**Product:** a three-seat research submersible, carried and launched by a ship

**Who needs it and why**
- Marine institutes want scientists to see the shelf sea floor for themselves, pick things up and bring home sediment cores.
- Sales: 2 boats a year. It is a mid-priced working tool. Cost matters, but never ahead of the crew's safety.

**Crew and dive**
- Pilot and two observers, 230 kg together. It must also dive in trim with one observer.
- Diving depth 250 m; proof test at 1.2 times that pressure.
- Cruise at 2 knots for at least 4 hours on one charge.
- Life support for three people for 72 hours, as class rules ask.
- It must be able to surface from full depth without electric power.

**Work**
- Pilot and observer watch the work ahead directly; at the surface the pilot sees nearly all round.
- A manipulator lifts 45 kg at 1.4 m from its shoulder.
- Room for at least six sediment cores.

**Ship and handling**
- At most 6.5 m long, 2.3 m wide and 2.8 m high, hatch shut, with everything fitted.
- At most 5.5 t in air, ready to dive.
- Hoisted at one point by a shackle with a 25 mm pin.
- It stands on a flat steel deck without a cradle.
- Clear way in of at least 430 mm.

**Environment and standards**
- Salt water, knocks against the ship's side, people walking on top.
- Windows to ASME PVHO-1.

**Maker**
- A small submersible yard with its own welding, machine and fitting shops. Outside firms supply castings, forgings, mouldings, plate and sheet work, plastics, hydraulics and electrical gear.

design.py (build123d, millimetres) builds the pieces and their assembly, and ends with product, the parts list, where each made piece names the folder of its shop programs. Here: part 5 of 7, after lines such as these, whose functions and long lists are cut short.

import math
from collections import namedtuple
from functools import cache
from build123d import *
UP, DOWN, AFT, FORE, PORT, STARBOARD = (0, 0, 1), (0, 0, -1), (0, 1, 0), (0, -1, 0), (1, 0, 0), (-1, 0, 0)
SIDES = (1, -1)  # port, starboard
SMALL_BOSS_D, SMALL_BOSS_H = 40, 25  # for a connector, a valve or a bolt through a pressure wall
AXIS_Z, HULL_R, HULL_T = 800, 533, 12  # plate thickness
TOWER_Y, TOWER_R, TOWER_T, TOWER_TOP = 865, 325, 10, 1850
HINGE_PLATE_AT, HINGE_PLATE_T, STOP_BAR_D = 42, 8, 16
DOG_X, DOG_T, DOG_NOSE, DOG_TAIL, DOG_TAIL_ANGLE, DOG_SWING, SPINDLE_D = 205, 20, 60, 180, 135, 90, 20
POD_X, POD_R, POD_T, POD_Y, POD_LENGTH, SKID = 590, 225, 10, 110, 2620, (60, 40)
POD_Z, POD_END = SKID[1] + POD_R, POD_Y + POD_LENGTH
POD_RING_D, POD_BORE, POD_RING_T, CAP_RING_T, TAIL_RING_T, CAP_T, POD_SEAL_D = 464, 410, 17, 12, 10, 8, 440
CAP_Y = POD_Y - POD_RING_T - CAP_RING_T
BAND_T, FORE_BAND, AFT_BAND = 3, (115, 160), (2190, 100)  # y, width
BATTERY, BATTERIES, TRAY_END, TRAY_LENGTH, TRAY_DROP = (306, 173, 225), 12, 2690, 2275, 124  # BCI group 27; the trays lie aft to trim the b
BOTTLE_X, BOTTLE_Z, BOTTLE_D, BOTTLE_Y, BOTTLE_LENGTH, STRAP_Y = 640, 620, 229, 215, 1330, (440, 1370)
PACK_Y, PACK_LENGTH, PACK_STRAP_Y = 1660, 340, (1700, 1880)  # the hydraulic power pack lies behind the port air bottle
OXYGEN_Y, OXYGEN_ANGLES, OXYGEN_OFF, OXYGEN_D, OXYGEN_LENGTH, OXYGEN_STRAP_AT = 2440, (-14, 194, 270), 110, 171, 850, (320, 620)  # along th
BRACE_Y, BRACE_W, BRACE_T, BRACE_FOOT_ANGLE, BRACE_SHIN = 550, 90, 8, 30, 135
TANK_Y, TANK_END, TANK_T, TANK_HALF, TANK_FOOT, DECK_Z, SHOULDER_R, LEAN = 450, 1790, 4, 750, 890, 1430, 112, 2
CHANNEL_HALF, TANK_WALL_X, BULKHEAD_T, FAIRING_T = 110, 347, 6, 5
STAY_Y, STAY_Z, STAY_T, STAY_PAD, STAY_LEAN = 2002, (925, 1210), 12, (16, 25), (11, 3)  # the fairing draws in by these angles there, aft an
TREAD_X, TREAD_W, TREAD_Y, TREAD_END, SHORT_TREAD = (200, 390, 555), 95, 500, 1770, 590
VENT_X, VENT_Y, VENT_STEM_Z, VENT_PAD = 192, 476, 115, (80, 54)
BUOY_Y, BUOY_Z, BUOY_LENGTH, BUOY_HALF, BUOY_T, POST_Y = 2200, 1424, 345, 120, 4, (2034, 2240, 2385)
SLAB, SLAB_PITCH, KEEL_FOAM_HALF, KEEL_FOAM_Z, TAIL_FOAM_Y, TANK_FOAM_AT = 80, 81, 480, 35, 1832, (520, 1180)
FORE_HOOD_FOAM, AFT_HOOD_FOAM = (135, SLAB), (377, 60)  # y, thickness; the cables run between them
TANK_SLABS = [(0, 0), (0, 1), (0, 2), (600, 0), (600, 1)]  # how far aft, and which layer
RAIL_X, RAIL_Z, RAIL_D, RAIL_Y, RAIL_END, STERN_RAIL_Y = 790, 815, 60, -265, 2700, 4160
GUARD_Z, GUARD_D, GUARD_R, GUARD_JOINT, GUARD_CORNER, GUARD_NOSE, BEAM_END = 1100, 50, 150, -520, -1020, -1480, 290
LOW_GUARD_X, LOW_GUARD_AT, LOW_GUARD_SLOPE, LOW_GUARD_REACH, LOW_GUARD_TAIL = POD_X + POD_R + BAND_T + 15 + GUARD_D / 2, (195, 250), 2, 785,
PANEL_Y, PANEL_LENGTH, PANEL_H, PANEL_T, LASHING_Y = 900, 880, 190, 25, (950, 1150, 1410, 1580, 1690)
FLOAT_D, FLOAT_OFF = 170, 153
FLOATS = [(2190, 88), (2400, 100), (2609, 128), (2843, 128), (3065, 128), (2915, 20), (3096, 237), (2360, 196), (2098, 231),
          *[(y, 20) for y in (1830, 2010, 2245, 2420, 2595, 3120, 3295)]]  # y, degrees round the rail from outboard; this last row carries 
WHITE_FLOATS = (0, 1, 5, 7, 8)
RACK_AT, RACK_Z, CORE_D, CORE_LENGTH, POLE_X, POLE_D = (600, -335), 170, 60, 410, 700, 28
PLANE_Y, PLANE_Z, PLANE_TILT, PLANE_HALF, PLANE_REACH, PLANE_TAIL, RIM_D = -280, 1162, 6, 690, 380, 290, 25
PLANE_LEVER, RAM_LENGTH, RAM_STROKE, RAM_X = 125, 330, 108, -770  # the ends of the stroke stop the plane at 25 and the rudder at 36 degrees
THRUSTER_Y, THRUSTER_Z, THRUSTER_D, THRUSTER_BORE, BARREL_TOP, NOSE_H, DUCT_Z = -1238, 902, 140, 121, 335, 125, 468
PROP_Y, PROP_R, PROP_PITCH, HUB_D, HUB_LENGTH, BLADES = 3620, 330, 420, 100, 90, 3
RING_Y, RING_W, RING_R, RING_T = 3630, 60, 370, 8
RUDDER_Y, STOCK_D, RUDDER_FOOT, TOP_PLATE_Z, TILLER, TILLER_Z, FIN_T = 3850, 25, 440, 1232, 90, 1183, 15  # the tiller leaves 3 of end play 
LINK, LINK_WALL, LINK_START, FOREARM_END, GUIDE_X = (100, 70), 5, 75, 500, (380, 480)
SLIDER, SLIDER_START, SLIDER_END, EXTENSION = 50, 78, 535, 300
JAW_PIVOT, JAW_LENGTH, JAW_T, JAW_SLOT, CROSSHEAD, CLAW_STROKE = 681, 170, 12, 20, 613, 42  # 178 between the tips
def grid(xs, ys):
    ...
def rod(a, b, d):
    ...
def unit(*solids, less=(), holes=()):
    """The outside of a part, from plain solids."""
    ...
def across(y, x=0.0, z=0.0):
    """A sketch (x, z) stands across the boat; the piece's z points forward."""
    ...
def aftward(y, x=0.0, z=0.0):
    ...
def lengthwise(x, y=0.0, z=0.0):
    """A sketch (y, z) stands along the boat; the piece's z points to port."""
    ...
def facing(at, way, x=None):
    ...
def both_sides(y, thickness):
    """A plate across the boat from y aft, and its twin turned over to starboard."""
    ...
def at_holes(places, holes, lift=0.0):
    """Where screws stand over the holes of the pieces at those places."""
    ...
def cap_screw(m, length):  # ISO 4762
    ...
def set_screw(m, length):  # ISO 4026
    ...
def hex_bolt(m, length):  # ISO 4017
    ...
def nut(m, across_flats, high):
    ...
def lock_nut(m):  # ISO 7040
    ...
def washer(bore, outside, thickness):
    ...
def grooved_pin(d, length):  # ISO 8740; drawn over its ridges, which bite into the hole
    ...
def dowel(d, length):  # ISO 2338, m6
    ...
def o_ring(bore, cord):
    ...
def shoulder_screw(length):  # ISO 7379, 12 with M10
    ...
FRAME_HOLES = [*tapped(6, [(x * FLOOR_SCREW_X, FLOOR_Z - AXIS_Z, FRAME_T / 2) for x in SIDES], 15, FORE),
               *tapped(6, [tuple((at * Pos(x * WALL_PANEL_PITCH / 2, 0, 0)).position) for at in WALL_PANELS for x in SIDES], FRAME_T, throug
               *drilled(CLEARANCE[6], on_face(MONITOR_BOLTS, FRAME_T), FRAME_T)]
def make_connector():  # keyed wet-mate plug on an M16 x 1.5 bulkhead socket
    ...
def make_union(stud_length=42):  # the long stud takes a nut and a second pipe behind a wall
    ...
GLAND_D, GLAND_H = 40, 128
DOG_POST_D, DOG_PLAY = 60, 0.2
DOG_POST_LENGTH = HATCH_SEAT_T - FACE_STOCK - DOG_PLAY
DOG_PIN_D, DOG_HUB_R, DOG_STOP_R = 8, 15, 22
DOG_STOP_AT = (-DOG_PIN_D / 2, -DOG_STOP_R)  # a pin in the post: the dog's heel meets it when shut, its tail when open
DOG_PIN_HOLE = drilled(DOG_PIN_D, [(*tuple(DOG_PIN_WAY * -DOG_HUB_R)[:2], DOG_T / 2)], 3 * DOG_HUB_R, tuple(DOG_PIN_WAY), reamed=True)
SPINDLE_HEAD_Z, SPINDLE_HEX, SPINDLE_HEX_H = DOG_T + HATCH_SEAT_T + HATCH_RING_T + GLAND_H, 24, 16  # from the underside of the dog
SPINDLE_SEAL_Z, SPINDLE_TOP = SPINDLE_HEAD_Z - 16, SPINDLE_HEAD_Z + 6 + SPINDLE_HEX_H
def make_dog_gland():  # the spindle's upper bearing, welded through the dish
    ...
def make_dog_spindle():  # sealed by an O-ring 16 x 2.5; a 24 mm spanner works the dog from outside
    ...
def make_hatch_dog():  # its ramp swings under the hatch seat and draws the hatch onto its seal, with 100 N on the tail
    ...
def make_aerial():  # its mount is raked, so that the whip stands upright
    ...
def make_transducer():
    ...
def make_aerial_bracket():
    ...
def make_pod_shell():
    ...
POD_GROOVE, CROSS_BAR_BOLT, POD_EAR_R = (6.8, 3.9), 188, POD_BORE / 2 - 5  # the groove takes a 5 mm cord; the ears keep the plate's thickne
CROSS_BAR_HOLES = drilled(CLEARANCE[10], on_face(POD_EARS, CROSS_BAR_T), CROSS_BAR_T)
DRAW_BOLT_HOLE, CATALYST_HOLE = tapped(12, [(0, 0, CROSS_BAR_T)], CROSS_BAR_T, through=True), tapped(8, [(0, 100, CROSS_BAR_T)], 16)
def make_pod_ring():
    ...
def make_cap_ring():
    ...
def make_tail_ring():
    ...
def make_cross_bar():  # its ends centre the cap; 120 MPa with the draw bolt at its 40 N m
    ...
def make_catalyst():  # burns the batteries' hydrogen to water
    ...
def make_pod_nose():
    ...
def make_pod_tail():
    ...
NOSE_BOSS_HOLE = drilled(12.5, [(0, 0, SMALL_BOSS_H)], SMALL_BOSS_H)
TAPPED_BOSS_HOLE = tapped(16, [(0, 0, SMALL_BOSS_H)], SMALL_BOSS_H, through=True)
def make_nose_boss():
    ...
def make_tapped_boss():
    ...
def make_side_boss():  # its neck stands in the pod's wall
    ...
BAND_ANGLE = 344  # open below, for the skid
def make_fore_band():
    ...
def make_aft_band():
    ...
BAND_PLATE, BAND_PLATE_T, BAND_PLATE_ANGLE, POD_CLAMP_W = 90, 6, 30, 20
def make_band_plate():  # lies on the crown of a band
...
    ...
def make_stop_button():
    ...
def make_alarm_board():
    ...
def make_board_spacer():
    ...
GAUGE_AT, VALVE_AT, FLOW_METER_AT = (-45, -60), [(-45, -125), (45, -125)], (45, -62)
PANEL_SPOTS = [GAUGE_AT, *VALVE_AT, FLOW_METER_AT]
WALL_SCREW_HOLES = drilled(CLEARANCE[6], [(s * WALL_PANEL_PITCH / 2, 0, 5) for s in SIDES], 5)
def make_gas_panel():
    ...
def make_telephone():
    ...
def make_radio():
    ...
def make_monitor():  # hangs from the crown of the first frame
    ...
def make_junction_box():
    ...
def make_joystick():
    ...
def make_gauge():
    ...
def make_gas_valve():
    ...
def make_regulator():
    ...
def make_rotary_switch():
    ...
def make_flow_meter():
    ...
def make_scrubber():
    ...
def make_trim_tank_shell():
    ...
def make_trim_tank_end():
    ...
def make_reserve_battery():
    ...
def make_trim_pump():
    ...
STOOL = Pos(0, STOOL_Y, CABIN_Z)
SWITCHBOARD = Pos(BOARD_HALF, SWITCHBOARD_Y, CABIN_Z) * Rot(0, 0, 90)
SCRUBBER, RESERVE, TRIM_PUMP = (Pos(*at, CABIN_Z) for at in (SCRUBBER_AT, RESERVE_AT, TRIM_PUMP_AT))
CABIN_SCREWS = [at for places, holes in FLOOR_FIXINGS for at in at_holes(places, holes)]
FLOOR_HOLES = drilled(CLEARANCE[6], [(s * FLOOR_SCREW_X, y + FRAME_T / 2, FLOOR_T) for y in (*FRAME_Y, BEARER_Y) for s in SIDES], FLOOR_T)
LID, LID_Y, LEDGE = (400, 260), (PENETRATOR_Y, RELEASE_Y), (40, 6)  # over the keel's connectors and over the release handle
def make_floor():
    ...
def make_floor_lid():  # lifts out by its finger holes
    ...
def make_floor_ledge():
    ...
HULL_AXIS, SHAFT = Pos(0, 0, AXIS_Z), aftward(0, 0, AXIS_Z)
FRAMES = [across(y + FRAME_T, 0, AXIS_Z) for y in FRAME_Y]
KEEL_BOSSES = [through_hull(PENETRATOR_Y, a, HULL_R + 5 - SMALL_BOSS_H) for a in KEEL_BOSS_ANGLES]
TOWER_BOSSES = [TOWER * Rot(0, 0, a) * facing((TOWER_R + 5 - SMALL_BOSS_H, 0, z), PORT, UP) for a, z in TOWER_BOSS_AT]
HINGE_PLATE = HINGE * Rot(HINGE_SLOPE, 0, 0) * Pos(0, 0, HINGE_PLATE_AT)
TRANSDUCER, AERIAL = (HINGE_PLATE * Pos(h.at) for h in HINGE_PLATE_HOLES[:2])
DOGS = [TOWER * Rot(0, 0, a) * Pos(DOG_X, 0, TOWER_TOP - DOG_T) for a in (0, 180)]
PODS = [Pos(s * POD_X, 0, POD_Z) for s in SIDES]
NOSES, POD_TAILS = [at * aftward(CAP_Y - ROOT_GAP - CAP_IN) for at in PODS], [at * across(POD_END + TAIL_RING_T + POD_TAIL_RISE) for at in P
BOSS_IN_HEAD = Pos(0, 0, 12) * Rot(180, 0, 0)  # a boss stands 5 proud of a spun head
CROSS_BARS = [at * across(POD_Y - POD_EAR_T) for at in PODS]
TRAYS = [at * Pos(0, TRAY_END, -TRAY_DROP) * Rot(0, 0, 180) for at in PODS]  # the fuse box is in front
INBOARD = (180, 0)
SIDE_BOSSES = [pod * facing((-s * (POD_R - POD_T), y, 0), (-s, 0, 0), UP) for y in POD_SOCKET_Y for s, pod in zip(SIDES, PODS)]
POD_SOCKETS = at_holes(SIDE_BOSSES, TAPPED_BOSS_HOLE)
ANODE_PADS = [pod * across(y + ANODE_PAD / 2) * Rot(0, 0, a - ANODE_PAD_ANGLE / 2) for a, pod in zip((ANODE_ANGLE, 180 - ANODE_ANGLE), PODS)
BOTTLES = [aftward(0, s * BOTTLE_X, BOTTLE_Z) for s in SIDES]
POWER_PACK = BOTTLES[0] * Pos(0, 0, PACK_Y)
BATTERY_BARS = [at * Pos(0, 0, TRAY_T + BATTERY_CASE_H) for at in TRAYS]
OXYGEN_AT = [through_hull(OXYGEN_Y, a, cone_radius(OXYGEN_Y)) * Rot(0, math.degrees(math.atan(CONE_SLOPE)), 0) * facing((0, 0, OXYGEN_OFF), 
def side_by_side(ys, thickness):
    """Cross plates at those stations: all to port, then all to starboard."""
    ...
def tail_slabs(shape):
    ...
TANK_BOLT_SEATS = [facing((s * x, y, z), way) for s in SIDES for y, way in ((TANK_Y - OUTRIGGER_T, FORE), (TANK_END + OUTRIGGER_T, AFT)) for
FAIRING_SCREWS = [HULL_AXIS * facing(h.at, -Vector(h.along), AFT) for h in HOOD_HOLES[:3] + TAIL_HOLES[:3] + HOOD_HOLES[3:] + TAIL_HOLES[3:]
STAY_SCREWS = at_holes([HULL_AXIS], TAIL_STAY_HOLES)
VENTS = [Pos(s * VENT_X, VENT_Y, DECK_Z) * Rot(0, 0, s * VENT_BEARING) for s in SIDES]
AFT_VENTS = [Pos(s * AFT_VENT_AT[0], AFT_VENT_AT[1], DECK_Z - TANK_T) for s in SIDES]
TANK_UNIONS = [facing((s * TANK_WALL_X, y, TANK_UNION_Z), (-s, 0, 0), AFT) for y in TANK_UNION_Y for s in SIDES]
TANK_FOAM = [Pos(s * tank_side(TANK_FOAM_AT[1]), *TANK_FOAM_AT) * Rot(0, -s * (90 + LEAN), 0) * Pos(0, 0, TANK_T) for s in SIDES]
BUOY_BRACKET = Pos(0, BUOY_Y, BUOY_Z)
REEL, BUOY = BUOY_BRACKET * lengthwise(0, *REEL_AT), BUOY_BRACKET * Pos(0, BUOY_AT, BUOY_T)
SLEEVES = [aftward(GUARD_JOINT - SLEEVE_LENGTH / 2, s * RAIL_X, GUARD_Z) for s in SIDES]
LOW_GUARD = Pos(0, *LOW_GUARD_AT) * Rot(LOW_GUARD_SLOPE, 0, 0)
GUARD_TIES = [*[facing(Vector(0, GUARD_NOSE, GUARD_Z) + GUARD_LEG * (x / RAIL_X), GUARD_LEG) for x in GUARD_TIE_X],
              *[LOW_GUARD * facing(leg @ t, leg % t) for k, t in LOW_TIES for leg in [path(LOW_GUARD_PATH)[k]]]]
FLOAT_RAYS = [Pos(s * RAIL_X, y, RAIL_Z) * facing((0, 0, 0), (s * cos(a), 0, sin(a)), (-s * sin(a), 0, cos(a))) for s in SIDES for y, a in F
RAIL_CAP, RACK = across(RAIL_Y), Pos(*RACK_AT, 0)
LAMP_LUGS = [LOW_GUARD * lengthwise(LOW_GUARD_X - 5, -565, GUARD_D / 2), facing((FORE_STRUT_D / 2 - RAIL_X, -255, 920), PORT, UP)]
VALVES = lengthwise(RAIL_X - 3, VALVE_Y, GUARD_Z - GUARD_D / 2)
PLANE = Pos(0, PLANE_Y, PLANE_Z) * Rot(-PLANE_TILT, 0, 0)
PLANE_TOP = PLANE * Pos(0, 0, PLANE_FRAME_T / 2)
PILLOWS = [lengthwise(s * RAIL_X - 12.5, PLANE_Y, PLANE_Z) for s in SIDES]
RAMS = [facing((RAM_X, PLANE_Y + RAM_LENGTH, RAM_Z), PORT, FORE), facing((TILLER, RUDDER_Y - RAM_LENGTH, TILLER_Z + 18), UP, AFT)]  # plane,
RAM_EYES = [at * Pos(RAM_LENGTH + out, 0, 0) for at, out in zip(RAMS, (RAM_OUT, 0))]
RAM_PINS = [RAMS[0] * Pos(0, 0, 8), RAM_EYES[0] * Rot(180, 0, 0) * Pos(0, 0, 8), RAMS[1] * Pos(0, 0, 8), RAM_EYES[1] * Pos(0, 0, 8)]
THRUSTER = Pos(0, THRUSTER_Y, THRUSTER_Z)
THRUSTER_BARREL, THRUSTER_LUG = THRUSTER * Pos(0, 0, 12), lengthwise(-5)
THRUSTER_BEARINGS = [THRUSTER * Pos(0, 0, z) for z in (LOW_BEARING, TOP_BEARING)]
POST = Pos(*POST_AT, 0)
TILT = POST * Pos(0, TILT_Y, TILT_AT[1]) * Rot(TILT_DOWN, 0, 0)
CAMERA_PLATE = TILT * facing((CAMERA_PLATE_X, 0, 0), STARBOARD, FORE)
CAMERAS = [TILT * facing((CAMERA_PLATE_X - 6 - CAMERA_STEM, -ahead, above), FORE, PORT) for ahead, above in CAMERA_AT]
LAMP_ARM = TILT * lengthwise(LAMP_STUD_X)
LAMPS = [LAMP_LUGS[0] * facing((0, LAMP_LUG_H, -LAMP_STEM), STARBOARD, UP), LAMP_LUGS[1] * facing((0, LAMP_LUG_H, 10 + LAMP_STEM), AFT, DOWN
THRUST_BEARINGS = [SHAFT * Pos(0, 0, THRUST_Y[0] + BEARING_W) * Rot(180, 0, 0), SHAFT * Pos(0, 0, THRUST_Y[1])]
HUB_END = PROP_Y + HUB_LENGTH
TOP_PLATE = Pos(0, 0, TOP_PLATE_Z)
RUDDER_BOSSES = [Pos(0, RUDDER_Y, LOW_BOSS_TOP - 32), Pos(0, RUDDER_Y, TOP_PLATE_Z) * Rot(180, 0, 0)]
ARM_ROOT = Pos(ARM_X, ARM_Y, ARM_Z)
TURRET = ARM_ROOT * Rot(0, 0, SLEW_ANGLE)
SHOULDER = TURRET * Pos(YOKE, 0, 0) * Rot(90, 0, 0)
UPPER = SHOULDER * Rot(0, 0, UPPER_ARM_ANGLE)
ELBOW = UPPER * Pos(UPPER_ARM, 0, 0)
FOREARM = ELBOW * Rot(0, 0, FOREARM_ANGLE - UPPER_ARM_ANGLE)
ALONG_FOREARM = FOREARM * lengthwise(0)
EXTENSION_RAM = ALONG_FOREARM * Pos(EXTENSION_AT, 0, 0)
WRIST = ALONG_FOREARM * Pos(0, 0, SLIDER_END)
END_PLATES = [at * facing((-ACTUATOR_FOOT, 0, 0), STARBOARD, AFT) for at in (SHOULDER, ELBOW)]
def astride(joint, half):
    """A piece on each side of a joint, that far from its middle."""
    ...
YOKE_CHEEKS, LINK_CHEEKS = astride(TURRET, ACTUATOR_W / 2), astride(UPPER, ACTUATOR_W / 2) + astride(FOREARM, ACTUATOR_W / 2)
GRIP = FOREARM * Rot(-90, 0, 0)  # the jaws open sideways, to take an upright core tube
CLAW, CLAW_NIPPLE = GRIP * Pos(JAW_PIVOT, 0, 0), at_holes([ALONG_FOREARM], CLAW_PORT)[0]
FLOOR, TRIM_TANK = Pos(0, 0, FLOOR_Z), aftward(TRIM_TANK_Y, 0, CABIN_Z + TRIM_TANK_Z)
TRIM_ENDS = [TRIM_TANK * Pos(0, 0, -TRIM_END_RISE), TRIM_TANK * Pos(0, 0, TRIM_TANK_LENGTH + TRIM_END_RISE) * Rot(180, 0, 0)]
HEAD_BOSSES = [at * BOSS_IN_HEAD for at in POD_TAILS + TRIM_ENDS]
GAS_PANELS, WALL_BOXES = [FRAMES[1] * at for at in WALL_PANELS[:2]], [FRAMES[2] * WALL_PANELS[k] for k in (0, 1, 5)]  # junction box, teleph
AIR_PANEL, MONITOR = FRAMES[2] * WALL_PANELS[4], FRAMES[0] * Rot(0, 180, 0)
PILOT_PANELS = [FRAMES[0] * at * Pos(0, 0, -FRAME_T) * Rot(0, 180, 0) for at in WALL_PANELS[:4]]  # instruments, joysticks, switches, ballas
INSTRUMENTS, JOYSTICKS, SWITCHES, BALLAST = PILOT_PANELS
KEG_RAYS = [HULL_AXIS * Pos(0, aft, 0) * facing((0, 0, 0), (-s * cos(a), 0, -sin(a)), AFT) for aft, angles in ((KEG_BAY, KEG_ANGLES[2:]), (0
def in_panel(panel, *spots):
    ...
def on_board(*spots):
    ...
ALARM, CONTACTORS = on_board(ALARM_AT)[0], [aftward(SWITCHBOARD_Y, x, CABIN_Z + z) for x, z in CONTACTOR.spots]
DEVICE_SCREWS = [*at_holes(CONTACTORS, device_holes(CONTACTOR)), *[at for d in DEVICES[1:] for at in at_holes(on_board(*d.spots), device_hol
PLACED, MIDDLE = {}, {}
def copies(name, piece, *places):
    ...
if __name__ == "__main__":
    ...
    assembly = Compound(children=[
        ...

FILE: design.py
        *copies("Dog gland", make_dog_gland(), *[at * Pos(0, 0, SPINDLE_HEAD_Z - GLAND_H) for at in DOGS]),  # Dog gland
        *copies("Dog stop", grooved_pin(DOG_PIN_D, 50), *[at * Pos(*DOG_STOP_AT, DOG_T + DOG_PLAY + DOG_POST_LENGTH - 50) for at in DOGS]),  # Dog stop
        *copies("Dog spindle", make_dog_spindle(), *DOGS),  # Dog spindle
        *copies("Spindle seal", o_ring(16, 2.5), *[at * Pos(0, 0, SPINDLE_SEAL_Z) for at in DOGS]),  # Spindle seal
        *copies("Hatch dog", make_hatch_dog(), *DOGS),  # Hatch dog
        *copies("Dog pin", grooved_pin(DOG_PIN_D, 36), *[at * facing(h.at, h.along) for at in DOGS for h in DOG_PIN_HOLE]),  # Dog pin

        *copies("Transducer", make_transducer(), TRANSDUCER),  # Transducer
        *copies("Aerial", make_aerial(), AERIAL),  # Aerial
        *copies("Aerial bracket", make_aerial_bracket(), HINGE_PLATE * across(75, -125, HINGE_PLATE_T)),  # Aerial bracket
        # Battery pods and air bottles
        *copies("Pod shell", make_pod_shell(), *[at * aftward(POD_Y) * Rot(0, 0, a) for at, a in zip(PODS, INBOARD)]),  # Pod shell
        *copies("Pod ring", make_pod_ring(), *[at * across(POD_Y) for at in PODS]),  # Pod ring
        *copies("Pod seal", o_ring(POD_SEAL_D - 5, 5), *[at * across(POD_Y - POD_RING_T + POD_GROOVE[1] / 2) for at in PODS]),  # Pod seal
        *copies("Cap ring", make_cap_ring(), *[at * aftward(CAP_Y) * Rot(0, 0, 90) for at in PODS]),  # Cap ring
        *copies("Tail ring", make_tail_ring(), *[at * aftward(POD_END) for at in PODS]),  # Tail ring
        *copies("Cross bar", make_cross_bar(), *CROSS_BARS),  # Cross bar
        *copies("Cross bar screw", cap_screw(10, 60), *at_holes(CROSS_BARS, CROSS_BAR_HOLES)),  # Cross bar screw
        *copies("Pod nose", make_pod_nose(), *NOSES),  # Pod nose
        *copies("Nose boss", make_nose_boss(), *[at * BOSS_IN_HEAD for at in NOSES]),  # Nose boss
        *copies("Draw bolt seal", washer(12.4, 22, 2), *[at * BOSS_IN_HEAD * Pos(0, 0, SMALL_BOSS_H) for at in NOSES]),  # Draw bolt seal
        *copies("Draw bolt", hex_bolt(12, 240), *at_holes([at * BOSS_IN_HEAD for at in NOSES], NOSE_BOSS_HOLE, 2)),  # Draw bolt
        *copies("Pod tail", make_pod_tail(), *POD_TAILS),  # Pod tail
        *copies("Tapped boss", make_tapped_boss(), *HEAD_BOSSES, *TOWER_BOSSES, *KEEL_BOSSES),  # Tapped boss
        *copies("Side boss", make_side_boss(), *SIDE_BOSSES),  # Side boss
        *copies("Pod connector", make_connector(), *POD_SOCKETS[:2]),  # Pod connector
        *copies("Charging socket", make_connector(), *POD_SOCKETS[2:]),  # Charging socket
        *copies("Fore band", make_fore_band(), *[at * across(sum(FORE_BAND)) * Rot(0, 0, 90 - BAND_ANGLE / 2) for at in PODS]),  # Fore band
        *copies("Aft band", make_aft_band(), *[at * across(sum(AFT_BAND)) * Rot(0, 0, 90 - BAND_ANGLE / 2) for at in PODS]),  # Aft band
        *copies("Band plate", make_band_plate(), *[at * across(y + (wide + BAND_PLATE) / 2) * Rot(0, 0, 90 - BAND_PLATE_ANGLE / 2) for at in PODS for y, wide in (FORE_BAND, AFT_BAND)]),  # Band plate
        *copies("Pod clamp", make_pod_clamp(), *[at * across(y + POD_CLAMP_W / 2) * Rot(0, 0, 60) for y in (POD_Y - POD_RING_T, POD_END + TAIL_RING_T / 2) for at in PODS]),  # Pod clamp
        *copies("Skid", make_skid(), *[aftward(SKID_Y, s * POD_X, SKID[1] / 2) for s in SIDES]),  # Skid
        *copies("Cradle", make_cradle(), *side_by_side([y + wide / 2 - 12.5 for y, wide in (FORE_BAND, AFT_BAND)], 25)),  # Cradle
        *copies("Tray runner", make_tray_runner(), *[at * aftward(POD_Y + 20, s * RUNNER_X, -TRAY_DROP - RUNNER_D / 2) for at in PODS for s in SIDES]),  # Tray runner
        *copies("Tray guide", make_tray_guide(), *[at * Pos(0, TRAY_END - TRAY_GUIDE_LENGTH * (s > 0), 0) * Rot(0, 0, 90 - 90 * s) for at in PODS for s in SIDES]),  # Tray guide
        *copies("Tray stop", make_tray_stop(), *[at * lengthwise(-TRAY_STOP_HALF, TRAY_END + TRAY_STOP_D / 2, TRAY_STOP_D / 2 - TRAY_DROP) for at in PODS]),  # Tray stop
        *copies("Battery tray", make_battery_tray(), *TRAYS),  # Battery tray
        *copies("Tray end", make_tray_end(), *[at * across(y) for at in TRAYS for y in (5, TRAY_LENGTH)]),  # Tray end
        *copies("Tray handle", make_tray_handle(), *[at * Pos(0, TRAY_LENGTH, 35) for at in TRAYS]),  # Tray handle
        *copies("Catalyst", make_catalyst(), *at_holes(CROSS_BARS, CATALYST_HOLE)),  # Catalyst
        *copies("Relief valve", make_relief_valve(), *at_holes(HEAD_BOSSES[:2], TAPPED_BOSS_HOLE)),  # Relief valve
        *copies("Battery", make_battery(), *[at * Pos(0, y, TRAY_T) for at in TRAYS for y in BATTERY_Y]),  # Battery
        *copies("Fuse box", make_fuse_box(), *[at * Pos(0, FUSE_BOX_Y, TRAY_T) for at in TRAYS]),  # Fuse box
        *copies("Fuse box screw", cap_screw(6, 12), *at_holes(TRAYS, TRAY_FUSE_HOLES)),  # Fuse box screw
        *copies("Battery bar", make_battery_bar(), *BATTERY_BARS),  # Battery bar
        *copies("Battery stud", unit(rod((0, 0, -250), (0, 0, 0), 8)), *at_holes(BATTERY_BARS, BATTERY_BAR_HOLES, 15)),  # Battery stud
        *copies("Battery nut", lock_nut(8), *at_holes(TRAYS, TRAY_BOLT_HOLES), *at_holes(BATTERY_BARS, BATTERY_BAR_HOLES)),  # Battery nut
        *copies("Anode pad", make_anode_pad(), *ANODE_PADS),  # Anode pad
        *copies("Anode", make_anode(), *at_holes(ANODE_PADS, ANODE_PAD_HOLE)),  # Anode
        *copies("Air bottle", make_air_bottle(), *[at * Pos(0, 0, BOTTLE_Y) for at in BOTTLES]),  # Air bottle
        *copies("Bottle strap", make_bottle_strap(), *[at * Pos(0, 0, y) * Rot(0, 0, a) for at, a in zip(BOTTLES, (0, 120)) for y in STRAP_Y], *[BOTTLES[0] * Pos(0, 0, y) for y in PACK_STRAP_Y]),  # Bottle strap
        *copies("Bottle saddle", make_bottle_saddle(), *side_by_side([y + 10 for y in STRAP_Y], 12), *[both_sides(y + 10, 12)[0] for y in PACK_STRAP_Y]),  # Bottle saddle
        *copies("Power pack", make_power_pack(), POWER_PACK),  # Power pack
        *copies("Oxygen saddle", make_oxygen_saddle(), *[at * Pos(0, 0, z + 10) for at in OXYGEN_AT for z in OXYGEN_STRAP_AT]),  # Oxygen saddle
        *copies("Oxygen strap", make_oxygen_strap(), *[at * Pos(0, 0, z) * Rot(0, 0, -30) for at in OXYGEN_AT for z in OXYGEN_STRAP_AT]),  # Oxygen strap
        *copies("Oxygen bottle", make_oxygen_bottle(), *OXYGEN_AT),  # Oxygen bottle
        # Saddle tanks, fairings and deck gear
        *copies("Port tank skin", make_port_tank_skin(), Pos(0, TANK_Y, 0)),  # Port tank skin
        *copies("Starboard tank skin", make_starboard_tank_skin(), Pos(0, TANK_Y, 0)),  # Starboard tank skin
        *copies("Port tank wall", make_port_tank_wall(), Pos(0, TANK_Y + BULKHEAD_T, 0)),  # Port tank wall
        *copies("Starboard tank wall", make_starboard_tank_wall(), Pos(0, TANK_Y + BULKHEAD_T, 0)),  # Starboard tank wall
        *copies("Tank union", make_union(), *TANK_UNIONS),  # Tank union
        *copies("Deck foam", make_deck_foam(), *[Pos(s * DECK_FOAM_X, TOWER_Y + TOWER_R, DECK_Z - TANK_T - SLAB) for s in SIDES]),  # Deck foam
        *copies("Tank foam", make_deck_foam(), *[at * Pos(0, y, layer * SLAB) for y, layer in TANK_SLABS for at in TANK_FOAM]),  # Tank foam
        *copies("Fore tail foam", make_fore_tail_foam(), *tail_slabs(0)),  # Fore tail foam
        *copies("Middle tail foam", make_middle_tail_foam(), *tail_slabs(1)),  # Middle tail foam
        *copies("Aft tail foam", make_aft_tail_foam(), *tail_slabs(2)),  # Aft tail foam
        *copies("Fore hood foam", make_fore_hood_foam(), *both_sides(*FORE_HOOD_FOAM)),  # Fore hood foam
        *copies("Aft hood foam", make_aft_hood_foam(), *both_sides(*AFT_HOOD_FOAM)),  # Aft hood foam
        *copies("Tank bulkhead", make_tank_bulkhead(), *side_by_side((TANK_Y, TANK_END - BULKHEAD_T), BULKHEAD_T)),  # Tank bulkhead
        *copies("Tank bolt", hex_bolt(10, 30), *TANK_BOLT_SEATS),  # Tank bolt
        *copies("Tank nut", lock_nut(10), *[at * Pos(0, 0, -OUTRIGGER_T - BULKHEAD_T) * Rot(180, 0, 0) for at in TANK_BOLT_SEATS]),  # Tank nut
        *copies("Fairing tab", make_fairing_tab(), *[at * Pos(0, 0, -FAIRING_T - 13.5) for at in FAIRING_SCREWS]),  # Fairing tab
        *copies("Fairing stay", make_fairing_stay(), *both_sides(STAY_Y - STAY_T / 2, STAY_T)),  # Fairing stay
        *copies("Stay pad", make_stay_pad(), *STAY_PADS),  # Stay pad
        *copies("Fairing washer", washer(6.2, 18, 2), *[at * Pos(0, 0, -0.2) for at in FAIRING_SCREWS + STAY_SCREWS]),  # Fairing washer
        *copies("Fairing screw", cap_screw(6, 20), *[at * Pos(0, 0, 1.6) for at in FAIRING_SCREWS + STAY_SCREWS]),  # Fairing screw
        *copies("Hood crown post", make_hood_crown_post(), *standoff(*HOOD_STANDOFFS[0]).places),  # Hood crown post
        *copies("Hood shoulder post", make_hood_shoulder_post(), *standoff(*HOOD_STANDOFFS[1]).places),  # Hood shoulder post
        *copies("Hood side post", make_hood_side_post(), *standoff(*HOOD_STANDOFFS[2]).places),  # Hood side post
        *copies("Tail side post", make_tail_side_post(), *standoff(*TAIL_STANDOFFS[0]).places),  # Tail side post
        *copies("Tail end post", make_tail_end_post(), *standoff(*TAIL_STANDOFFS[1]).places),  # Tail end post
        *copies("Tail crown post", make_tail_crown_post(), *standoff(*TAIL_STANDOFFS[2]).places),  # Tail crown post
        *copies("Post washer", washer(6.2, 25, 2), *at_holes([HULL_AXIS], standoff_holes(HOOD_STANDOFFS + TAIL_STANDOFFS), -0.3)),  # Post washer
        *copies("Post screw", cap_screw(6, 20), *at_holes([HULL_AXIS], standoff_holes(HOOD_STANDOFFS + TAIL_STANDOFFS), 1.5)),  # Post screw
        *copies("Tread", make_tread(), *[Pos(s * x, TREAD_Y, DECK_Z) for s in SIDES for x in TREAD_X[1:]]),  # Tread
        *copies("Short tread", make_short_tread(), *[Pos(s * TREAD_X[0], TREAD_END - SHORT_TREAD, DECK_Z) for s in SIDES]),  # Short tread
        *copies("Fore tread", make_fore_tread(), Pos(0, 0, DECK_Z), Pos(0, 0, DECK_Z + 2) * Rot(0, 180, 0)),  # Fore tread
        *copies("Vent valve", make_vent_valve(), *VENTS),  # Vent valve
        *copies("Vent pad", make_vent_pad(), *[at * facing((0, VENT_OFF - TOWER_R, VENT_STEM_Z), FORE) for at in VENTS]),  # Vent pad
        *copies("Aft vent valve", make_aft_vent_valve(), *AFT_VENTS),  # Aft vent valve
        *copies("Vent nut", nut(16, 24, 8), *[at * Pos(0, 0, -TANK_T) * Rot(180, 0, 0) for at in VENTS + TANK_UNIONS], *[at * Pos(0, 0, TANK_T) for at in AFT_VENTS]),  # Vent nut
        *copies("Hood", make_hood(), HULL_AXIS),  # Hood
        *copies("Tail fairing", make_tail_fairing(), HULL_AXIS),  # Tail fairing
        *copies("Deck post", make_deck_post(), lengthwise(-POST_T / 2, 0, AXIS_Z + HULL_R)),  # Deck post
        *copies("Strobe", make_strobe(), Pos(0, POST_Y[0], BUOY_Z)),  # Strobe
        *copies("Buoy bracket", make_buoy_bracket(), BUOY_BRACKET),  # Buoy bracket
        *copies("Buoy bracket screw", cap_screw(8, 20), *at_holes([BUOY_BRACKET], BUOY_BRACKET_HOLES), *at_holes([BUOY_BRACKET], REEL_PIN_HOLES, 3)),  # Buoy bracket screw
        *copies("Reel axle", make_reel_axle(), REEL * Pos(0, 0, -AXLE_LENGTH / 2)),  # Reel axle
        *copies("Buoy reel", make_buoy_reel(), REEL * Pos(0, 0, -REEL_LENGTH / 2)),  # Buoy reel
        *copies("Reel flange", make_reel_flange(), *astride(REEL, REEL_LENGTH / 2)),  # Reel flange
        *copies("Buoy line", make_buoy_line(), REEL * Pos(0, 0, -REEL_LENGTH / 2)),  # Buoy line
        *copies("Marker buoy", make_marker_buoy(), BUOY),  # Marker buoy
        *copies("Buoy latch", make_buoy_latch(), BUOY),  # Buoy latch
        *copies("Buoy link", make_buoy_link(), BUOY),  # Buoy link
        *copies("Latch nut", nut(12, 18, 6), BUOY),  # Latch nut
        # Rails and guards
        *copies("Outrigger", make_outrigger(), *side_by_side((TANK_Y - OUTRIGGER_T, TANK_END), OUTRIGGER_T)),  # Outrigger
        *copies("Side rail", make_side_rail(), *[aftward(RAIL_Y, s * RAIL_X, RAIL_Z) for s in SIDES]),  # Side rail
        *copies("Stern rail", make_stern_rail(), Pos(0, 0, RAIL_Z)),  # Stern rail
        *copies("Aft strut", make_aft_strut(), *strut_places(AFT_STRUT)),  # Aft strut
        *copies("Fore strut", make_fore_strut(), *strut_places(FORE_STRUT)),  # Fore strut
        *copies("Stern strut", make_stern_strut(), *strut_places(STERN_STRUT)),  # Stern strut
        *copies("Strut foot", make_strut_foot(), *[at * across(STRUT_FOOT_Y + STRUT_FOOT[1] / 2) for at in PODS]),  # Strut foot
        *copies("Rail brace", make_rail_brace(), Pos(0, BRACE_Y, 0), Pos(0, BRACE_Y + BRACE_W, 0) * Rot(0, 0, 180)),  # Rail brace
        *copies("Side beam", make_side_beam(), *[facing((s * RAIL_X, GUARD_JOINT, GUARD_Z), AFT, UP) for s in SIDES]),  # Side beam
        *copies("Guard sleeve", make_guard_sleeve(), *SLEEVES),  # Guard sleeve
        *copies("Sleeve bolt", hex_bolt(8, 75), *at_holes(SLEEVES, SLEEVE_HOLES)),  # Sleeve bolt
        *copies("Sleeve nut", lock_nut(8), *[at * Rot(180, 0, 0) for at in at_holes(SLEEVES, SLEEVE_HOLES, -SLEEVE_D)]),  # Sleeve nut
        *copies("Upper guard", make_upper_guard(), Pos(0, 0, GUARD_Z)),  # Upper guard
        *copies("Lower guard", make_lower_guard(), LOW_GUARD),  # Lower guard
        *copies("Guard spacer", make_guard_spacer(), *at_holes([LOW_GUARD], LOW_GUARD_HOLES, -GUARD_D)),  # Guard spacer
        *copies("Guard cap", make_guard_cap(), *[LOW_GUARD * aftward(LOW_GUARD_TAIL, s * LOW_GUARD_X) for s in SIDES]),  # Guard cap
        *copies("Guard clamp", make_guard_clamp(), *[LOW_GUARD * aftward(y, s * LOW_GUARD_X) * Rot(0, 0, 240) for s, y in GUARD_CLAMPS]),  # Guard clamp
        *copies("Guard eye", make_guard_eye(), *[lengthwise(x, y, GUARD_Z + GUARD_D / 2) for x, y in ((RAIL_X - EYE_T / 2, GUARD_EYE_Y), *grid([RAIL_X + PILLOW_PAD_W / 2], BEAM_EYE_Y))]),  # Guard eye
        *copies("Guard tie", o_ring(GUARD_D, 5), *GUARD_TIES),  # Guard tie
        *copies("Rail tie", o_ring(RAIL_D, 5), *[aftward(y, RAIL_X, RAIL_Z) for y in RAIL_TIE_Y]),  # Rail tie
        *copies("Guard pad", make_guard_pad(), *[LOW_GUARD * lengthwise(s * (LOW_GUARD_X - GUARD_D / 2 - 7.5) - 7.5) for s in SIDES]),  # Guard pad
        *copies("Guard screw", cap_screw(10, 60), *at_holes([LOW_GUARD], LOW_GUARD_HOLES)),  # Guard screw
        *copies("Side panel", make_side_panel(), *[lengthwise(s * RAIL_X - PANEL_T / 2, PANEL_Y, RAIL_Z - RAIL_D / 2) for s in SIDES]),  # Side panel
        *copies("Panel lashing", make_panel_lashing(), *[across(y, s * RAIL_X, RAIL_Z) for s in SIDES for y in LASHING_Y]),  # Panel lashing
        *copies("White float", make_ball_float(), *[at * Pos(0, 0, FLOAT_OFF) for k, at in enumerate(FLOAT_RAYS) if k % len(FLOATS) in WHITE_FLOATS]),  # White float
        *copies("Blue float", make_ball_float(), *[at * Pos(0, 0, FLOAT_OFF) for k, at in enumerate(FLOAT_RAYS) if k % len(FLOATS) not in WHITE_FLOATS]),  # Blue float
        *copies("Float lashing", make_float_lashing(), *[at * Rot(-90, 0, 0) for at in FLOAT_RAYS]),  # Float lashing
        *copies("Rail cap", make_rail_cap(), RAIL_CAP),  # Rail cap
        *copies("Rack pole", make_rack_pole(), Pos(POLE_X, POLE_Y, RACK_Z)),  # Rack pole
        *copies("Rack screw", cap_screw(8, 25), *at_holes([RAIL_CAP], RAIL_CAP_HOLES)),  # Rack screw
        *copies("Core tray", make_core_tray(), RACK * Pos(0, 0, RACK_Z - 4)),  # Core tray
        *copies("Core holder", make_core_holder(), RACK * Pos(0, 0, HOLDER_Z)),  # Core holder
        *copies("Core tube", make_core_tube(), *[RACK * Pos(*spot, RACK_Z) for spot in CORE_SPOTS]),  # Core tube
        *copies("Core cap", make_core_cap(), *[RACK * Pos(*spot, RACK_Z + CORE_LENGTH) for spot in CORE_SPOTS]),  # Core cap
        *copies("Core valve", make_core_valve(), *[at * Pos(0, 0, CORE_CAP_H) for at in PLACED["Core cap"]]),  # Core valve
        *copies("Lamp lug", make_lamp_lug(), *LAMP_LUGS),  # Lamp lug
        *copies("Lamp", make_lamp(), *LAMPS),  # Lamp
        *copies("Lamp glass", make_lamp_glass(), *LAMPS),  # Lamp glass
        *copies("Lamp screw", cap_screw(10, 25), LAMP_LUGS[0] * Pos(0, LAMP_LUG_H, 10), LAMP_LUGS[1] * Pos(0, LAMP_LUG_H, 0) * Rot(180, 0, 0), LAMP_ARM * Pos(*LAMP_ARM_END) * Rot(180, 0, 0)),  # Lamp screw
        *copies("Valve bracket", make_valve_bracket(), VALVES),  # Valve bracket
        *copies("Valve block", make_valve_block(), VALVES),  # Valve block
        *copies("Valve screw", cap_screw(8, 20), *at_holes([VALVES], VALVE_BRACKET_HOLES)),  # Valve screw
        # Bow plane
        *copies("Plane rim", make_plane_rim(), PLANE),  # Plane rim
        *copies("Plane frame", make_plane_frame(), PLANE_TOP * Pos(0, 0, -PLANE_FRAME_T)),  # Plane frame
        *copies("Plane sheet", make_plane_sheet(), PLANE_TOP),  # Plane sheet

        *copies("Plane washer", washer(6.4, 17, 3), *at_holes([PLANE_TOP], PLANE_SHEET_HOLES)),  # Plane washer
        *copies("Plane screw", cap_screw(6, 20), *at_holes([PLANE_TOP], PLANE_SHEET_HOLES, 3)),  # Plane screw
        *copies("Plane collar", make_plane_collar(), *[PLANE * facing((s * (RAIL_X - 13), 0, 0), (-s, 0, 0)) for s in SIDES]),  # Plane collar
        *copies("Plane stub", make_plane_stub(), *[PLANE * facing((s * (PLANE_HALF + RIM_D / 2), 0, 0), (s, 0, 0), UP) for s in SIDES]),  # Plane stub
        *copies("Plane lever", make_plane_lever(), PLANE * facing((RAM_X + 8, 0, -PLANE_LEVER), PORT, UP)),  # Plane lever
        *copies("Pillow pad", make_pillow_pad(), *[Pos(s * RAIL_X, PLANE_Y, GUARD_Z + GUARD_D / 2) for s in SIDES]),  # Pillow pad
        *copies("Pillow block", make_pillow_block(), *PILLOWS),  # Pillow block
        *copies("Pillow washer", washer(8.4, 24, 2), *at_holes(PILLOWS, PILLOW_HOLES)),  # Pillow washer
        *copies("Pillow screw", cap_screw(8, 35), *at_holes(PILLOWS, PILLOW_HOLES, 2)),  # Pillow screw
        *copies("Plane ram lug", make_plane_ram_lug(), lengthwise(RAM_X - 18, PLANE_Y + RAM_LENGTH, RAM_Z)),  # Plane ram lug
        *copies("Ram barrel", make_ram_barrel(), *RAMS),  # Ram barrel
        *copies("Ram rod", make_ram_rod(), *RAM_EYES),  # Ram rod
        *copies("Ram pin", shoulder_screw(16), *RAM_PINS),  # Ram pin
        # Bow thruster
        *copies("Thruster lug", make_thruster_lug(), THRUSTER_LUG),  # Thruster lug
        *copies("Thruster fin", make_thruster_fin(), THRUSTER_LUG * Pos(0, 0, -12)),  # Thruster fin
        *copies("Thruster bolt", cap_screw(10, 25), *at_holes([THRUSTER_LUG], THRUSTER_LUG_HOLES)),  # Thruster bolt
        *copies("Thruster barrel", make_thruster_barrel(), THRUSTER_BARREL),  # Thruster barrel
        *copies("Thruster cap", make_thruster_cap(), THRUSTER),  # Thruster cap
        *copies("Thruster nose", make_thruster_nose(), THRUSTER),  # Thruster nose
        *copies("Thruster O-ring", o_ring(116, 3), *[THRUSTER * Pos(0, 0, z) for z in (24, TOP_BEARING + 8)]),  # Thruster O-ring
        *copies("Thruster cap screw", cap_screw(5, 20), *at_holes([THRUSTER], END_CAP_HOLES)),  # Thruster cap screw
        *copies("Thruster nose screw", cap_screw(5, 20), *at_holes([THRUSTER_BARREL], BARREL_TOP_HOLES)),  # Thruster nose screw
        *copies("Thruster connector", make_connector(), *at_holes([THRUSTER], THRUSTER_GLAND_HOLE)),  # Thruster connector
        *copies("Thruster stator", make_thruster_stator(), THRUSTER * Pos(0, 0, STATOR_Z)),  # Thruster stator
        *copies("Thruster rotor", make_thruster_rotor(), THRUSTER * Pos(0, 0, STATOR_Z)),  # Thruster rotor
        *copies("Thruster shaft", make_thruster_shaft(), THRUSTER),  # Thruster shaft
        *copies("Bearing inner ring", make_bearing_inner(), *THRUSTER_BEARINGS),  # Bearing inner ring
        *copies("Bearing outer ring", make_bearing_outer(), *THRUSTER_BEARINGS),  # Bearing outer ring
        *copies("Bearing spring", make_bearing_spring(), THRUSTER_BEARINGS[1] * Pos(0, 0, 12)),  # Bearing spring
        *copies("Thruster seal", make_thruster_seal(), THRUSTER * Pos(0, 0, BARREL_TOP + NOSE_H - 10)),  # Thruster seal
        *copies("Drive pin", grooved_pin(5, 36), THRUSTER * lengthwise(-18, 0, SCREW_Z + 2.5)),  # Drive pin
        *copies("Thruster propeller", make_thruster_propeller(), THRUSTER * Pos(0, 0, SCREW_Z)),  # Thruster propeller
        *copies("Thruster nut", lock_nut(12), THRUSTER * Pos(0, 0, SCREW_Z + SCREW_H)),  # Thruster nut
        *copies("Thruster duct", make_thruster_duct(), THRUSTER * Pos(0, 0, DUCT_Z)),  # Thruster duct
        *copies("Duct stay", make_duct_stay(), *[THRUSTER * Rot(0, 0, a) * Pos(DUCT_STAY[0]) * Rot(0, DUCT_STAY_LEAN, 0) for a in DUCT_STAY_ANGLES]),  # Duct stay
        # Camera head
        *copies("Head brace", make_head_brace(), POST * Pos(0, 0, POST_TOP)),  # Head brace
        *copies("Pan case", make_pan_case(), POST),  # Pan case
        *copies("Pan output", make_pan_output(), POST),  # Pan output
        *copies("Pan case screw", cap_screw(6, 20), *at_holes([POST * Pos(0, 0, POST_TOP)], HEAD_BRACE_HOLES)),  # Pan case screw
        *copies("Pan flange screw", cap_screw(6, 20), *at_holes([POST], PAN_FLANGE_HOLES)),  # Pan flange screw
        *copies("Tilt case", make_tilt_case(), POST),  # Tilt case
        *copies("Tilt shaft", make_tilt_shaft(), TILT * lengthwise(0)),  # Tilt shaft
        *copies("Lamp arm", make_lamp_arm(), LAMP_ARM),  # Lamp arm
        *copies("Lamp arm nut", lock_nut(10), LAMP_ARM * Pos(0, 0, 6)),  # Lamp arm nut
        *copies("Camera plate", make_camera_plate(), CAMERA_PLATE),  # Camera plate
        *copies("Camera plate screw", cap_screw(10, 25), *at_holes([CAMERA_PLATE], CAMERA_PLATE_HOLES[:1])),  # Camera plate screw
        *copies("Camera", make_camera(), *CAMERAS),  # Camera
        *copies("Camera port", make_camera_port(), *CAMERAS),  # Camera port
        *copies("Camera screw", cap_screw(8, 20), *at_holes([CAMERA_PLATE], CAMERA_PLATE_HOLES[1:])),  # Camera screw
        # Main drive and rudder
        *copies("Stern boss", make_stern_boss(), SHAFT),  # Stern boss
        *copies("Bearing housing", make_bearing_housing(), SHAFT),  # Bearing housing
        *copies("Bearing housing seal", o_ring(95, 3), SHAFT * Pos(0, 0, BOSS_END - 22)),  # Bearing housing seal
        *copies("Seal housing", make_seal_housing(), SHAFT),  # Seal housing
        *copies("Seal housing seal", o_ring(71, 3), SHAFT * Pos(0, 0, BOSS_END + FLANGE_T - 10)),  # Seal housing seal
        *copies("Stern screw", cap_screw(10, 50), *at_holes([SHAFT], SEAL_HOUSING_HOLES)),  # Stern screw
        *copies("Face seal", make_face_seal(), SHAFT * Pos(0, 0, SEAL_Y)),  # Face seal
        *copies("Backup seal", make_backup_seal(), SHAFT * Pos(0, 0, BACKUP_Y)),  # Backup seal
        *copies("Stern bush", make_stern_bush(), SHAFT * Pos(0, 0, BUSH_Y)),  # Stern bush
        *copies("Bush screw", set_screw(6, BUSH_SCREW_LENGTH), *at_holes([SHAFT], BUSH_SCREW_HOLE, BUSH_R - 3 + BUSH_SCREW_LENGTH - BUSH_SCREW_R)),  # Bush screw
        *copies("Thrust cup", make_thrust_cup(), *THRUST_BEARINGS),  # Thrust cup
        *copies("Thrust cone", make_thrust_cone(), *THRUST_BEARINGS),  # Thrust cone
        *copies("Shaft locknut", make_shaft_locknut(), SHAFT * Pos(0, 0, LOCKNUT_Y)),  # Shaft locknut
        *copies("Propeller shaft", make_propeller_shaft(), SHAFT),  # Propeller shaft
        *copies("Shaft key", make_shaft_key(), *[SHAFT * lengthwise(15 - KEY_SEAT, 0, y) for y in KEY_Y]),  # Shaft key
        *copies("Propeller hub", make_propeller_hub(), SHAFT * Pos(0, 0, PROP_Y)),  # Propeller hub
        *copies("Propeller blade", make_propeller_blade(), *[SHAFT * Pos(0, 0, PROP_Y + HUB_LENGTH / 2 - 4) * Rot(0, 0, 360 * k / BLADES - 65) for k in range(BLADES)]),  # Propeller blade
        *copies("Propeller washer", washer(25, 44, 4), SHAFT * Pos(0, 0, HUB_END)),  # Propeller washer
        *copies("Propeller nut", lock_nut(24), SHAFT * Pos(0, 0, HUB_END + 4)),  # Propeller nut
        *copies("Reducer case", make_reducer_case(), SHAFT),  # Reducer case
        *copies("Reducer sun", make_reducer_sun(), SHAFT),  # Reducer sun
        *copies("Reducer carrier", make_reducer_carrier(), SHAFT),  # Reducer carrier
        *copies("Reducer screw", cap_screw(10, 30), *at_holes([SHAFT], REDUCER_HOLES)),  # Reducer screw
        *copies("Motor stator", make_motor_stator(), SHAFT),  # Motor stator
        *copies("Motor rotor", make_motor_rotor(), SHAFT),  # Motor rotor
        *copies("Motor screw", cap_screw(10, 30), *at_holes([SHAFT], MOTOR_HOLES)),  # Motor screw
        *copies("Propeller ring", make_propeller_ring(), SHAFT * Pos(0, 0, RING_Y) * Rot(0, 0, 90)),  # Propeller ring
        *copies("Stern vane", make_stern_vane(), *[facing((0, 0, AXIS_Z + s * 5), (0, 0, -s), AFT) for s in SIDES]),  # Stern vane
        *copies("Upper fin", make_upper_fin(), lengthwise(-FIN_T / 2, 0, AXIS_Z)),  # Upper fin
        *copies("Skeg", make_skeg(), facing((FIN_T / 2, 0, AXIS_Z), STARBOARD, AFT)),  # Skeg
        *copies("Top plate", make_top_plate(), TOP_PLATE),  # Top plate
        *copies("Top plate screw", cap_screw(8, 25), *at_holes([TOP_PLATE], TOP_PLATE_HOLES)),  # Top plate screw
        *copies("Stern tread", make_stern_tread(), *[TOP_PLATE * Pos(s * 55, 0, 8) for s in SIDES]),  # Stern tread
        *copies("Rudder boss", make_rudder_boss(), *RUDDER_BOSSES),  # Rudder boss
        *copies("Rudder bush", make_rudder_bush(), *[at * Pos(0, 0, 32) for at in RUDDER_BOSSES]),  # Rudder bush
        *copies("Rudder stock", make_rudder_stock(), Pos(0, RUDDER_Y, STOCK_FOOT)),  # Rudder stock
        *copies("Rudder blade", make_rudder_blade(), lengthwise(-4, RUDDER_Y)),  # Rudder blade
        *copies("Tiller", make_tiller(), Pos(TILLER, RUDDER_Y, TILLER_Z) * Rot(0, 0, 180)),  # Tiller
        *copies("Rudder ram lug", make_rudder_ram_lug(), Pos(TILLER, RUDDER_Y - RAM_LENGTH, TILLER_Z)),  # Rudder ram lug
        # Manipulator
        *copies("Arm base", make_arm_base(), RAIL_CAP),  # Arm base
        *copies("Actuator case", make_actuator_case(), ARM_ROOT * Rot(0, 0, -90), SHOULDER, ELBOW),  # Actuator case
        *copies("Actuator shaft", make_actuator_shaft(), TURRET, UPPER, FOREARM),  # Actuator shaft
        *copies("Actuator base screw", cap_screw(10, 30), *at_holes([RAIL_CAP], ARM_BASE_HOLES)),  # Actuator base screw
        *copies("Actuator foot screw", cap_screw(10, 30), *at_holes(END_PLATES, END_PLATE_HOLES)),  # Actuator foot screw
        *copies("Yoke cheek", make_yoke_cheek(), *YOKE_CHEEKS),  # Yoke cheek
        *copies("Link cheek", make_link_cheek(), *LINK_CHEEKS),  # Link cheek
        *copies("Cheek screw", cap_screw(10, 25), *at_holes(YOKE_CHEEKS + LINK_CHEEKS, CHEEK_HOLES)),  # Cheek screw
        *copies("Link end plate", make_link_end_plate(), *END_PLATES),  # Link end plate
        *copies("Upper arm tube", make_upper_arm_tube(), UPPER * lengthwise(LINK_START)),  # Upper arm tube
        *copies("Forearm tube", make_forearm_tube(), FOREARM * lengthwise(LINK_START)),  # Forearm tube
        *copies("Slide guide", make_slide_guide(), *[FOREARM * lengthwise(x) for x in GUIDE_X]),  # Slide guide
        *copies("Guide screw", cap_screw(6, 20), *at_holes([FOREARM * lengthwise(LINK_START)], FOREARM_HOLES)),  # Guide screw
        *copies("Slider tube", make_slider_tube(), FOREARM * lengthwise(SLIDER_START)),  # Slider tube
        *copies("Wrist plate", make_wrist_plate(), WRIST),  # Wrist plate
        *copies("Extension lug", make_extension_lug(), EXTENSION_RAM * Pos(0, 0, EXTENSION_LUG_X)),  # Extension lug
        *copies("Extension barrel", make_extension_barrel(), EXTENSION_RAM),  # Extension barrel
        *copies("Extension rod", make_extension_rod(), EXTENSION_RAM),  # Extension rod
        *copies("Extension nut", lock_nut(10), EXTENSION_RAM * Pos(0, 0, EXTENSION_LUG_X) * Rot(180, 0, 0), EXTENSION_RAM * Pos(0, 0, SLIDER_END + 10)),  # Extension nut
        *copies("Claw cylinder", make_claw_case(), ALONG_FOREARM),  # Claw cylinder
        *copies("Claw rod", make_claw_rod(), ALONG_FOREARM),  # Claw rod
        *copies("Claw screw", cap_screw(4, 20), *at_holes([WRIST], WRIST_HOLES[1:5])),  # Claw screw
        *copies("Claw nipple", make_claw_nipple(), CLAW_NIPPLE),  # Claw nipple
        *copies("Crosshead", make_crosshead(), GRIP * Pos(CROSSHEAD, 9, 0) * Rot(90, 0, 0)),  # Crosshead
        *copies("Crosshead pin", dowel(CROSSHEAD_PIN_D, CROSSHEAD_PIN_LENGTH), GRIP * Pos(CROSSHEAD, 0, -CROSSHEAD_PIN_LENGTH / 2)),  # Crosshead pin
        *copies("Jaw", make_jaw(), *astride(CLAW, 0.2)),  # Jaw
        *copies("Jaw block", make_jaw_block(), *[at * Pos(CROSSHEAD - JAW_PIVOT, 0, 0) * Rot(0, 0, JAW_SLOT_ANGLE) for at in PLACED["Jaw"]]),  # Jaw block
        *copies("Jaw spacer", make_jaw_spacer(), *astride(CLAW, JAW_GAP)),  # Jaw spacer
        *copies("Claw cheek", make_claw_cheek(), *astride(CLAW, CLAW_CHEEK_AT)),  # Claw cheek
        *copies("Jaw pin", make_jaw_pin(), CLAW * Pos(0, 0, -JAW_PIN_LENGTH / 2)),  # Jaw pin
        # Cabin
        *copies("Floor", make_floor(), FLOOR),  # Floor
        *copies("Floor ledge", make_floor_ledge(), *[FLOOR * Pos(s * LID[0] / 2, y, -LEDGE[1]) for y in LID_Y for s in SIDES]),  # Floor ledge
        *copies("Floor lid", make_floor_lid(), *[FLOOR * Pos(0, y, 0) for y in LID_Y]),  # Floor lid
        *copies("Floor screw", cap_screw(6, 20), *at_holes([FLOOR], FLOOR_HOLES)),  # Floor screw
        *copies("Cabin screw", cap_screw(6, 12), *CABIN_SCREWS),  # Cabin screw
        *copies("Pilot stool", make_pilot_stool(), STOOL),  # Pilot stool
        *copies("Stool cushion", make_stool_cushion(), STOOL * Pos(0, 0, STOOL_H + STOOL_T)),  # Stool cushion
        *copies("Keg eye", make_keg_eye(), *[ray * across(KEG_EYE_T / 2, y, -KEG_R - KEG_D / 2 - EYE_H) for ray in KEG_RAYS for y in KEG_EYE_Y]),  # Keg eye
        *copies("Soda lime keg", make_soda_lime_keg(), *[ray * lengthwise(KEG_Y, 0, -KEG_R) for ray in KEG_RAYS]),  # Soda lime keg
        *copies("Keg lashing", make_keg_lashing(), *[ray * lengthwise(y, 0, -KEG_R) for ray in KEG_RAYS for y in KEG_EYE_Y]),  # Keg lashing
        *copies("Switchboard", make_switchboard(), SWITCHBOARD),  # Switchboard
        *copies("Contactor", make_contactor(), *CONTACTORS),  # Contactor
        *copies("Breaker", make_breaker(), *on_board(*BREAKER.spots)),  # Breaker
        *copies("Main controller", make_main_controller(), *on_board(*MAIN_CONTROLLER.spots)),  # Main controller
        *copies("Thruster controller", make_thruster_controller(), *on_board(*THRUSTER_CONTROLLER.spots)),  # Thruster controller
        *copies("Battery switch", make_battery_switch(), *on_board(*BATTERY_SWITCH.spots)),  # Battery switch
        *copies("Device screw", cap_screw(5, 10), *DEVICE_SCREWS),  # Device screw
        *copies("Stop button", make_stop_button(), *on_board(STOP_BUTTON_AT), *in_panel(SWITCHES, GAUGE_AT)),  # Stop button
        *copies("Alarm board", make_alarm_board(), ALARM * Pos(0, 0, 8)),  # Alarm board
        *copies("Board spacer", make_board_spacer(), *[ALARM * Pos(*spot) for spot in ALARM_BOLTS]),  # Board spacer
        *copies("Board screw", cap_screw(3, 16), *[ALARM * Pos(*spot, 8 + ALARM_T) for spot in ALARM_BOLTS]),  # Board screw
        *copies("Oxygen panel", make_gas_panel(), GAS_PANELS[0]),  # Oxygen panel
        *copies("Breathing panel", make_gas_panel(), GAS_PANELS[1]),  # Breathing panel
        *copies("Pilot panel", make_gas_panel(), *PILOT_PANELS),  # Pilot panel
        *copies("Air panel", make_gas_panel(), AIR_PANEL),  # Air panel
        *copies("Junction box", make_junction_box(), WALL_BOXES[0]),  # Junction box
        *copies("Telephone", make_telephone(), WALL_BOXES[1]),  # Telephone
        *copies("Radio", make_radio(), WALL_BOXES[2]),  # Radio
        *copies("Monitor", make_monitor(), MONITOR),  # Monitor
        *copies("Monitor screw", cap_screw(6, 25), *at_holes(FRAMES[:1], FRAME_HOLES[-2:])),  # Monitor screw
        *copies("Wall screw", cap_screw(6, 16), *at_holes([*GAS_PANELS, *PILOT_PANELS, *WALL_BOXES, AIR_PANEL], WALL_SCREW_HOLES)),  # Wall screw
        *copies("Depth gauge", make_gauge(), *in_panel(INSTRUMENTS, GAUGE_AT)),  # Depth gauge
        *copies("Compass", make_gauge(), *in_panel(INSTRUMENTS, FLOW_METER_AT)),  # Compass
        *copies("Battery meter", make_gauge(), *in_panel(INSTRUMENTS, VALVE_AT[0])),  # Battery meter
        *copies("Insulation monitor", make_gauge(), *in_panel(INSTRUMENTS, VALVE_AT[1])),  # Insulation monitor
        *copies("Barometer", make_gauge(), *in_panel(AIR_PANEL, GAUGE_AT)),  # Barometer
        *copies("Oxygen meter", make_gauge(), *in_panel(AIR_PANEL, VALVE_AT[0])),  # Oxygen meter
        *copies("Carbon dioxide meter", make_gauge(), *in_panel(AIR_PANEL, VALVE_AT[1])),  # Carbon dioxide meter
        *copies("Joystick", make_joystick(), *in_panel(JOYSTICKS, *PANEL_SPOTS)),  # Joystick
        *copies("Rotary switch", make_rotary_switch(), *in_panel(SWITCHES, *PANEL_SPOTS[1:]), *in_panel(BALLAST, GAUGE_AT), *in_panel(AIR_PANEL, FLOW_METER_AT)),  # Rotary switch
        *copies("Gauge", make_gauge(), *in_panel(GAS_PANELS[0], GAUGE_AT), *in_panel(GAS_PANELS[1], GAUGE_AT)),  # Gauge
        *copies("Gas valve", make_gas_valve(), *[at for panel in (*GAS_PANELS, BALLAST) for at in in_panel(panel, *VALVE_AT)]),  # Gas valve
        *copies("Flood valve", make_gas_valve(), *in_panel(BALLAST, FLOW_METER_AT)),  # Flood valve
        *copies("Flow meter", make_flow_meter(), *in_panel(GAS_PANELS[0], FLOW_METER_AT)),  # Flow meter
        *copies("Breathing regulator", make_regulator(), *in_panel(GAS_PANELS[1], FLOW_METER_AT)),  # Breathing regulator
        *copies("Panel nut", nut(12, 18, 6), *[at * Pos(0, 0, -5) * Rot(180, 0, 0) for at in [*[at for panel in GAS_PANELS + PILOT_PANELS for at in in_panel(panel, *PANEL_SPOTS)], *on_board(STOP_BUTTON_AT), *in_panel(AIR_PANEL, *PANEL_SPOTS)]]),  # Panel nut
        *copies("Scrubber", make_scrubber(), SCRUBBER),  # Scrubber
        *copies("Reserve battery", make_reserve_battery(), RESERVE),  # Reserve battery
        *copies("Trim pump", make_trim_pump(), TRIM_PUMP),  # Trim pump
        *copies("Trim tank shell", make_trim_tank_shell(), TRIM_TANK),  # Trim tank shell
        *copies("Trim tank end", make_trim_tank_end(), *TRIM_ENDS),  # Trim tank end
